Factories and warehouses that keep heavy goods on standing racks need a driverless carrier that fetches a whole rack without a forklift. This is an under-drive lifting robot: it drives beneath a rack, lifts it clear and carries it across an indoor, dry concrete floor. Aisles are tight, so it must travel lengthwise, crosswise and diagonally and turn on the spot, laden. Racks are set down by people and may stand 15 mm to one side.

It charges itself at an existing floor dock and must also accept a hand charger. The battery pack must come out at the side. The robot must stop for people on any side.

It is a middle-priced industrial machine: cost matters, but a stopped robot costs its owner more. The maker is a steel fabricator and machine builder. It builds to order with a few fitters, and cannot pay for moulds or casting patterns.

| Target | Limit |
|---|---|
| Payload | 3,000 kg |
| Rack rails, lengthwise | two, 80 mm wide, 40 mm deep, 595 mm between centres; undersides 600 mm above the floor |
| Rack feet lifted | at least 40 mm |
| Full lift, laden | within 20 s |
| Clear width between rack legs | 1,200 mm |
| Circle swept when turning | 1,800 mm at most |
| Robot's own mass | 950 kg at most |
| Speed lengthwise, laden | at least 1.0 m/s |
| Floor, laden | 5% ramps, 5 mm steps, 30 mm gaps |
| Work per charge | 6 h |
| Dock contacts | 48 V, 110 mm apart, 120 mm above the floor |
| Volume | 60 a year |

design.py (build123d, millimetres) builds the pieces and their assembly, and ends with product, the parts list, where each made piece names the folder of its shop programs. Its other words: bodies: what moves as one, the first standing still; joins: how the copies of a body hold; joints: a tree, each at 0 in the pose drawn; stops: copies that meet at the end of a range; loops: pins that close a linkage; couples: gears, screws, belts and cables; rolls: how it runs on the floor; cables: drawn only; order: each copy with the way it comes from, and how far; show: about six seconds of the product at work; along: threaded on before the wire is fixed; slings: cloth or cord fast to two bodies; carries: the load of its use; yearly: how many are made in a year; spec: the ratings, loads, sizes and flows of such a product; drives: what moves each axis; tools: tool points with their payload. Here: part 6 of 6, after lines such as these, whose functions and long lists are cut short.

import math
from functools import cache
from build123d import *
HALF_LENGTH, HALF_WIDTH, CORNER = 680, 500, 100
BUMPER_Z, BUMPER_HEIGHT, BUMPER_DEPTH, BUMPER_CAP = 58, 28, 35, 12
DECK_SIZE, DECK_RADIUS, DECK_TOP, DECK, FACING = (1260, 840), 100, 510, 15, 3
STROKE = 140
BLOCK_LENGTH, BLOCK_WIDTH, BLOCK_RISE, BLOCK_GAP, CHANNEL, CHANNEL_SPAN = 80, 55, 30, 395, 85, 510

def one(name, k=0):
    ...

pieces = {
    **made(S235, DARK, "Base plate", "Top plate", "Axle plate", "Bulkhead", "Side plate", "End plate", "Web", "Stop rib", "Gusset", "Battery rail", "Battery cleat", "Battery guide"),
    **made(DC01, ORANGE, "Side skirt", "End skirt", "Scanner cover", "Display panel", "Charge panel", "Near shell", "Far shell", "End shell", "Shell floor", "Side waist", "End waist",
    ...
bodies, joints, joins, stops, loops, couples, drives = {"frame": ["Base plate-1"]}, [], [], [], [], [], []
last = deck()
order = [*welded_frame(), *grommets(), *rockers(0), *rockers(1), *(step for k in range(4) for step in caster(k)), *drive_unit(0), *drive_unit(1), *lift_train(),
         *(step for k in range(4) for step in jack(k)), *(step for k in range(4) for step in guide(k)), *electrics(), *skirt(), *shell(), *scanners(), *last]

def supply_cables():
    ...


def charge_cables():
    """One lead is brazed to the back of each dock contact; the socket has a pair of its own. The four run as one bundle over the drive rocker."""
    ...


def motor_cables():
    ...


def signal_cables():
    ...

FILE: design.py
# Each cable ends in a keyed plug or a lug; of most only the socket is drawn
# 48 V, 150 A: pack, 160 A fuse, short bar, isolator, long bar, on 25 mm2 (red; blue is the return). The long bar feeds three branches:
#   Drives: main contactor, bus block, and from there a fuse and two cores to traction drives 1 and 2 (60 A fuse, 10 mm2),
#     steering drives 1 and 2 (20 A, 2.5 mm2) and the lift drive (30 A, 4 mm2).
#   Controls: 10 A fuse, converter, on 2.5 mm2, with its return to the bus block. It lies ahead of the main contactor: the isolator alone
#     brings up 24 V, and a stop leaves relay, scanners, controller, lights and buttons alive.
#   Charging, 40 A on 10 mm2: 50 A fuse, and from it the touch-proof socket directly, and the bare dock contacts through the charge contactor.
#     A hand charger so feeds the converter and wakes a pack that has cut off, while the contacts stay dead; only docking closes that contactor.
# 24 V, 10 A from the converter: controller (with display, cameras, speaker), I/O board (lights, sensors, charge coil), safety relay (scanners, main coil), switch.
# Each motor has an orange cable (three phases; on traction and lift also the 24 V brake, from its drive's brake output) and a green encoder cable to its drive.
#   The traction cables are tied to the saddle, pass the slewing ring's bore, and follow the steering as a coil that ends on its stay.
#   One cable with CAN, STO and 24 V for logic and brakes runs from the controller through all five drives to the safety relay.
# Safety relay (yellow), 25 of 32 inputs: four stop buttons, four edges (each with a corner's edge in series), two scanners and the charging socket's pilot on two channels each; reset; the main contactor's mirror contact;
#   and the brake release button behind the flap, which frees the traction brakes for towing while STO stays open.
#   A plug in the socket links the pilot contacts: the relay then holds STO and the main contactor open and the brakes shut, until the plug is out and reset is pressed.
#   It reads speed and steering angle from the four wheel drives' encoder outputs, and picks the scanners' fields by them.
#   On a trip the drives ramp down; then it opens STO, which drops the brakes, and the main contactor.
# The drive wheels bear 37 % of the weight, 13.9 kN laden. Ramps of 0.6 m/s2 laden need a friction of 0.21, the 5 % slope 0.18, and starting over a 3 mm joint 0.26;
#   swinging the casters takes a third of the grip. At a friction of 0.6 a stop from 1.05 m/s takes 0.3 m. Sideways the controller keeps to 0.5 m/s.
# I/O board: four steering limit switches, two lift end sensors, six rack sensors (junction box, coiled lead), start button, six lights, charge coil; CAN to the controller.
# Controller: four cameras (tied to door and jamb, with a loop between; ties are not drawn), two antennas, display, speaker, the pack's BMS; by the switch, both scanners and the service port.
cables = [*supply_cables(), *charge_cables(), *motor_cables(), *signal_cables()]

product = {
    "name": "Under-drive lifting mobile robot, 3000 kg",
    "yearly": 60,
    "pieces": pieces, "bodies": bodies, "joins": joins, "joints": joints, "stops": stops, "loops": loops, "couples": couples, "drives": drives,
    "slings": [["Bellows-1", "frame", "deck"]],
    "rolls": {"along": [1, 0, 0], "wheels": [[f"traction {k + 1}", one("Tyre", k)] for k in range(2)] + [[f"caster wheel {k + 1}", one("Caster wheel", k)] for k in range(8)]},
    "tools": [{"on": "Deck-1", "at": [0, 0, DECK_TOP], "payload_kg": 3000}],
    "carries": [{"on": ["Deck facing-1"], "newtons": 29430}],
    "cables": cables,
    "order": order,
    "show": [{"move": {"roll": 600}, "seconds": 1.5}, {"move": {"lift": STROKE}, "seconds": 1.5}, {"move": {"roll": 0}, "seconds": 1.5},
             {"move": {"steering 1": 90, "steering 2": 90}, "seconds": 1}, {"move": {"lift": 0, "steering 1": 0, "steering 2": 0}, "seconds": 1.5}],
    "spec": {"size": [2 * (HALF_LENGTH + BUMPER_DEPTH), 2 * (HALF_WIDTH + BUMPER_DEPTH), DECK_TOP + BLOCK_RISE], "grams": 850000, "volts": 48, "watts": 700, "ip": 20, "run_hours": 6},
}
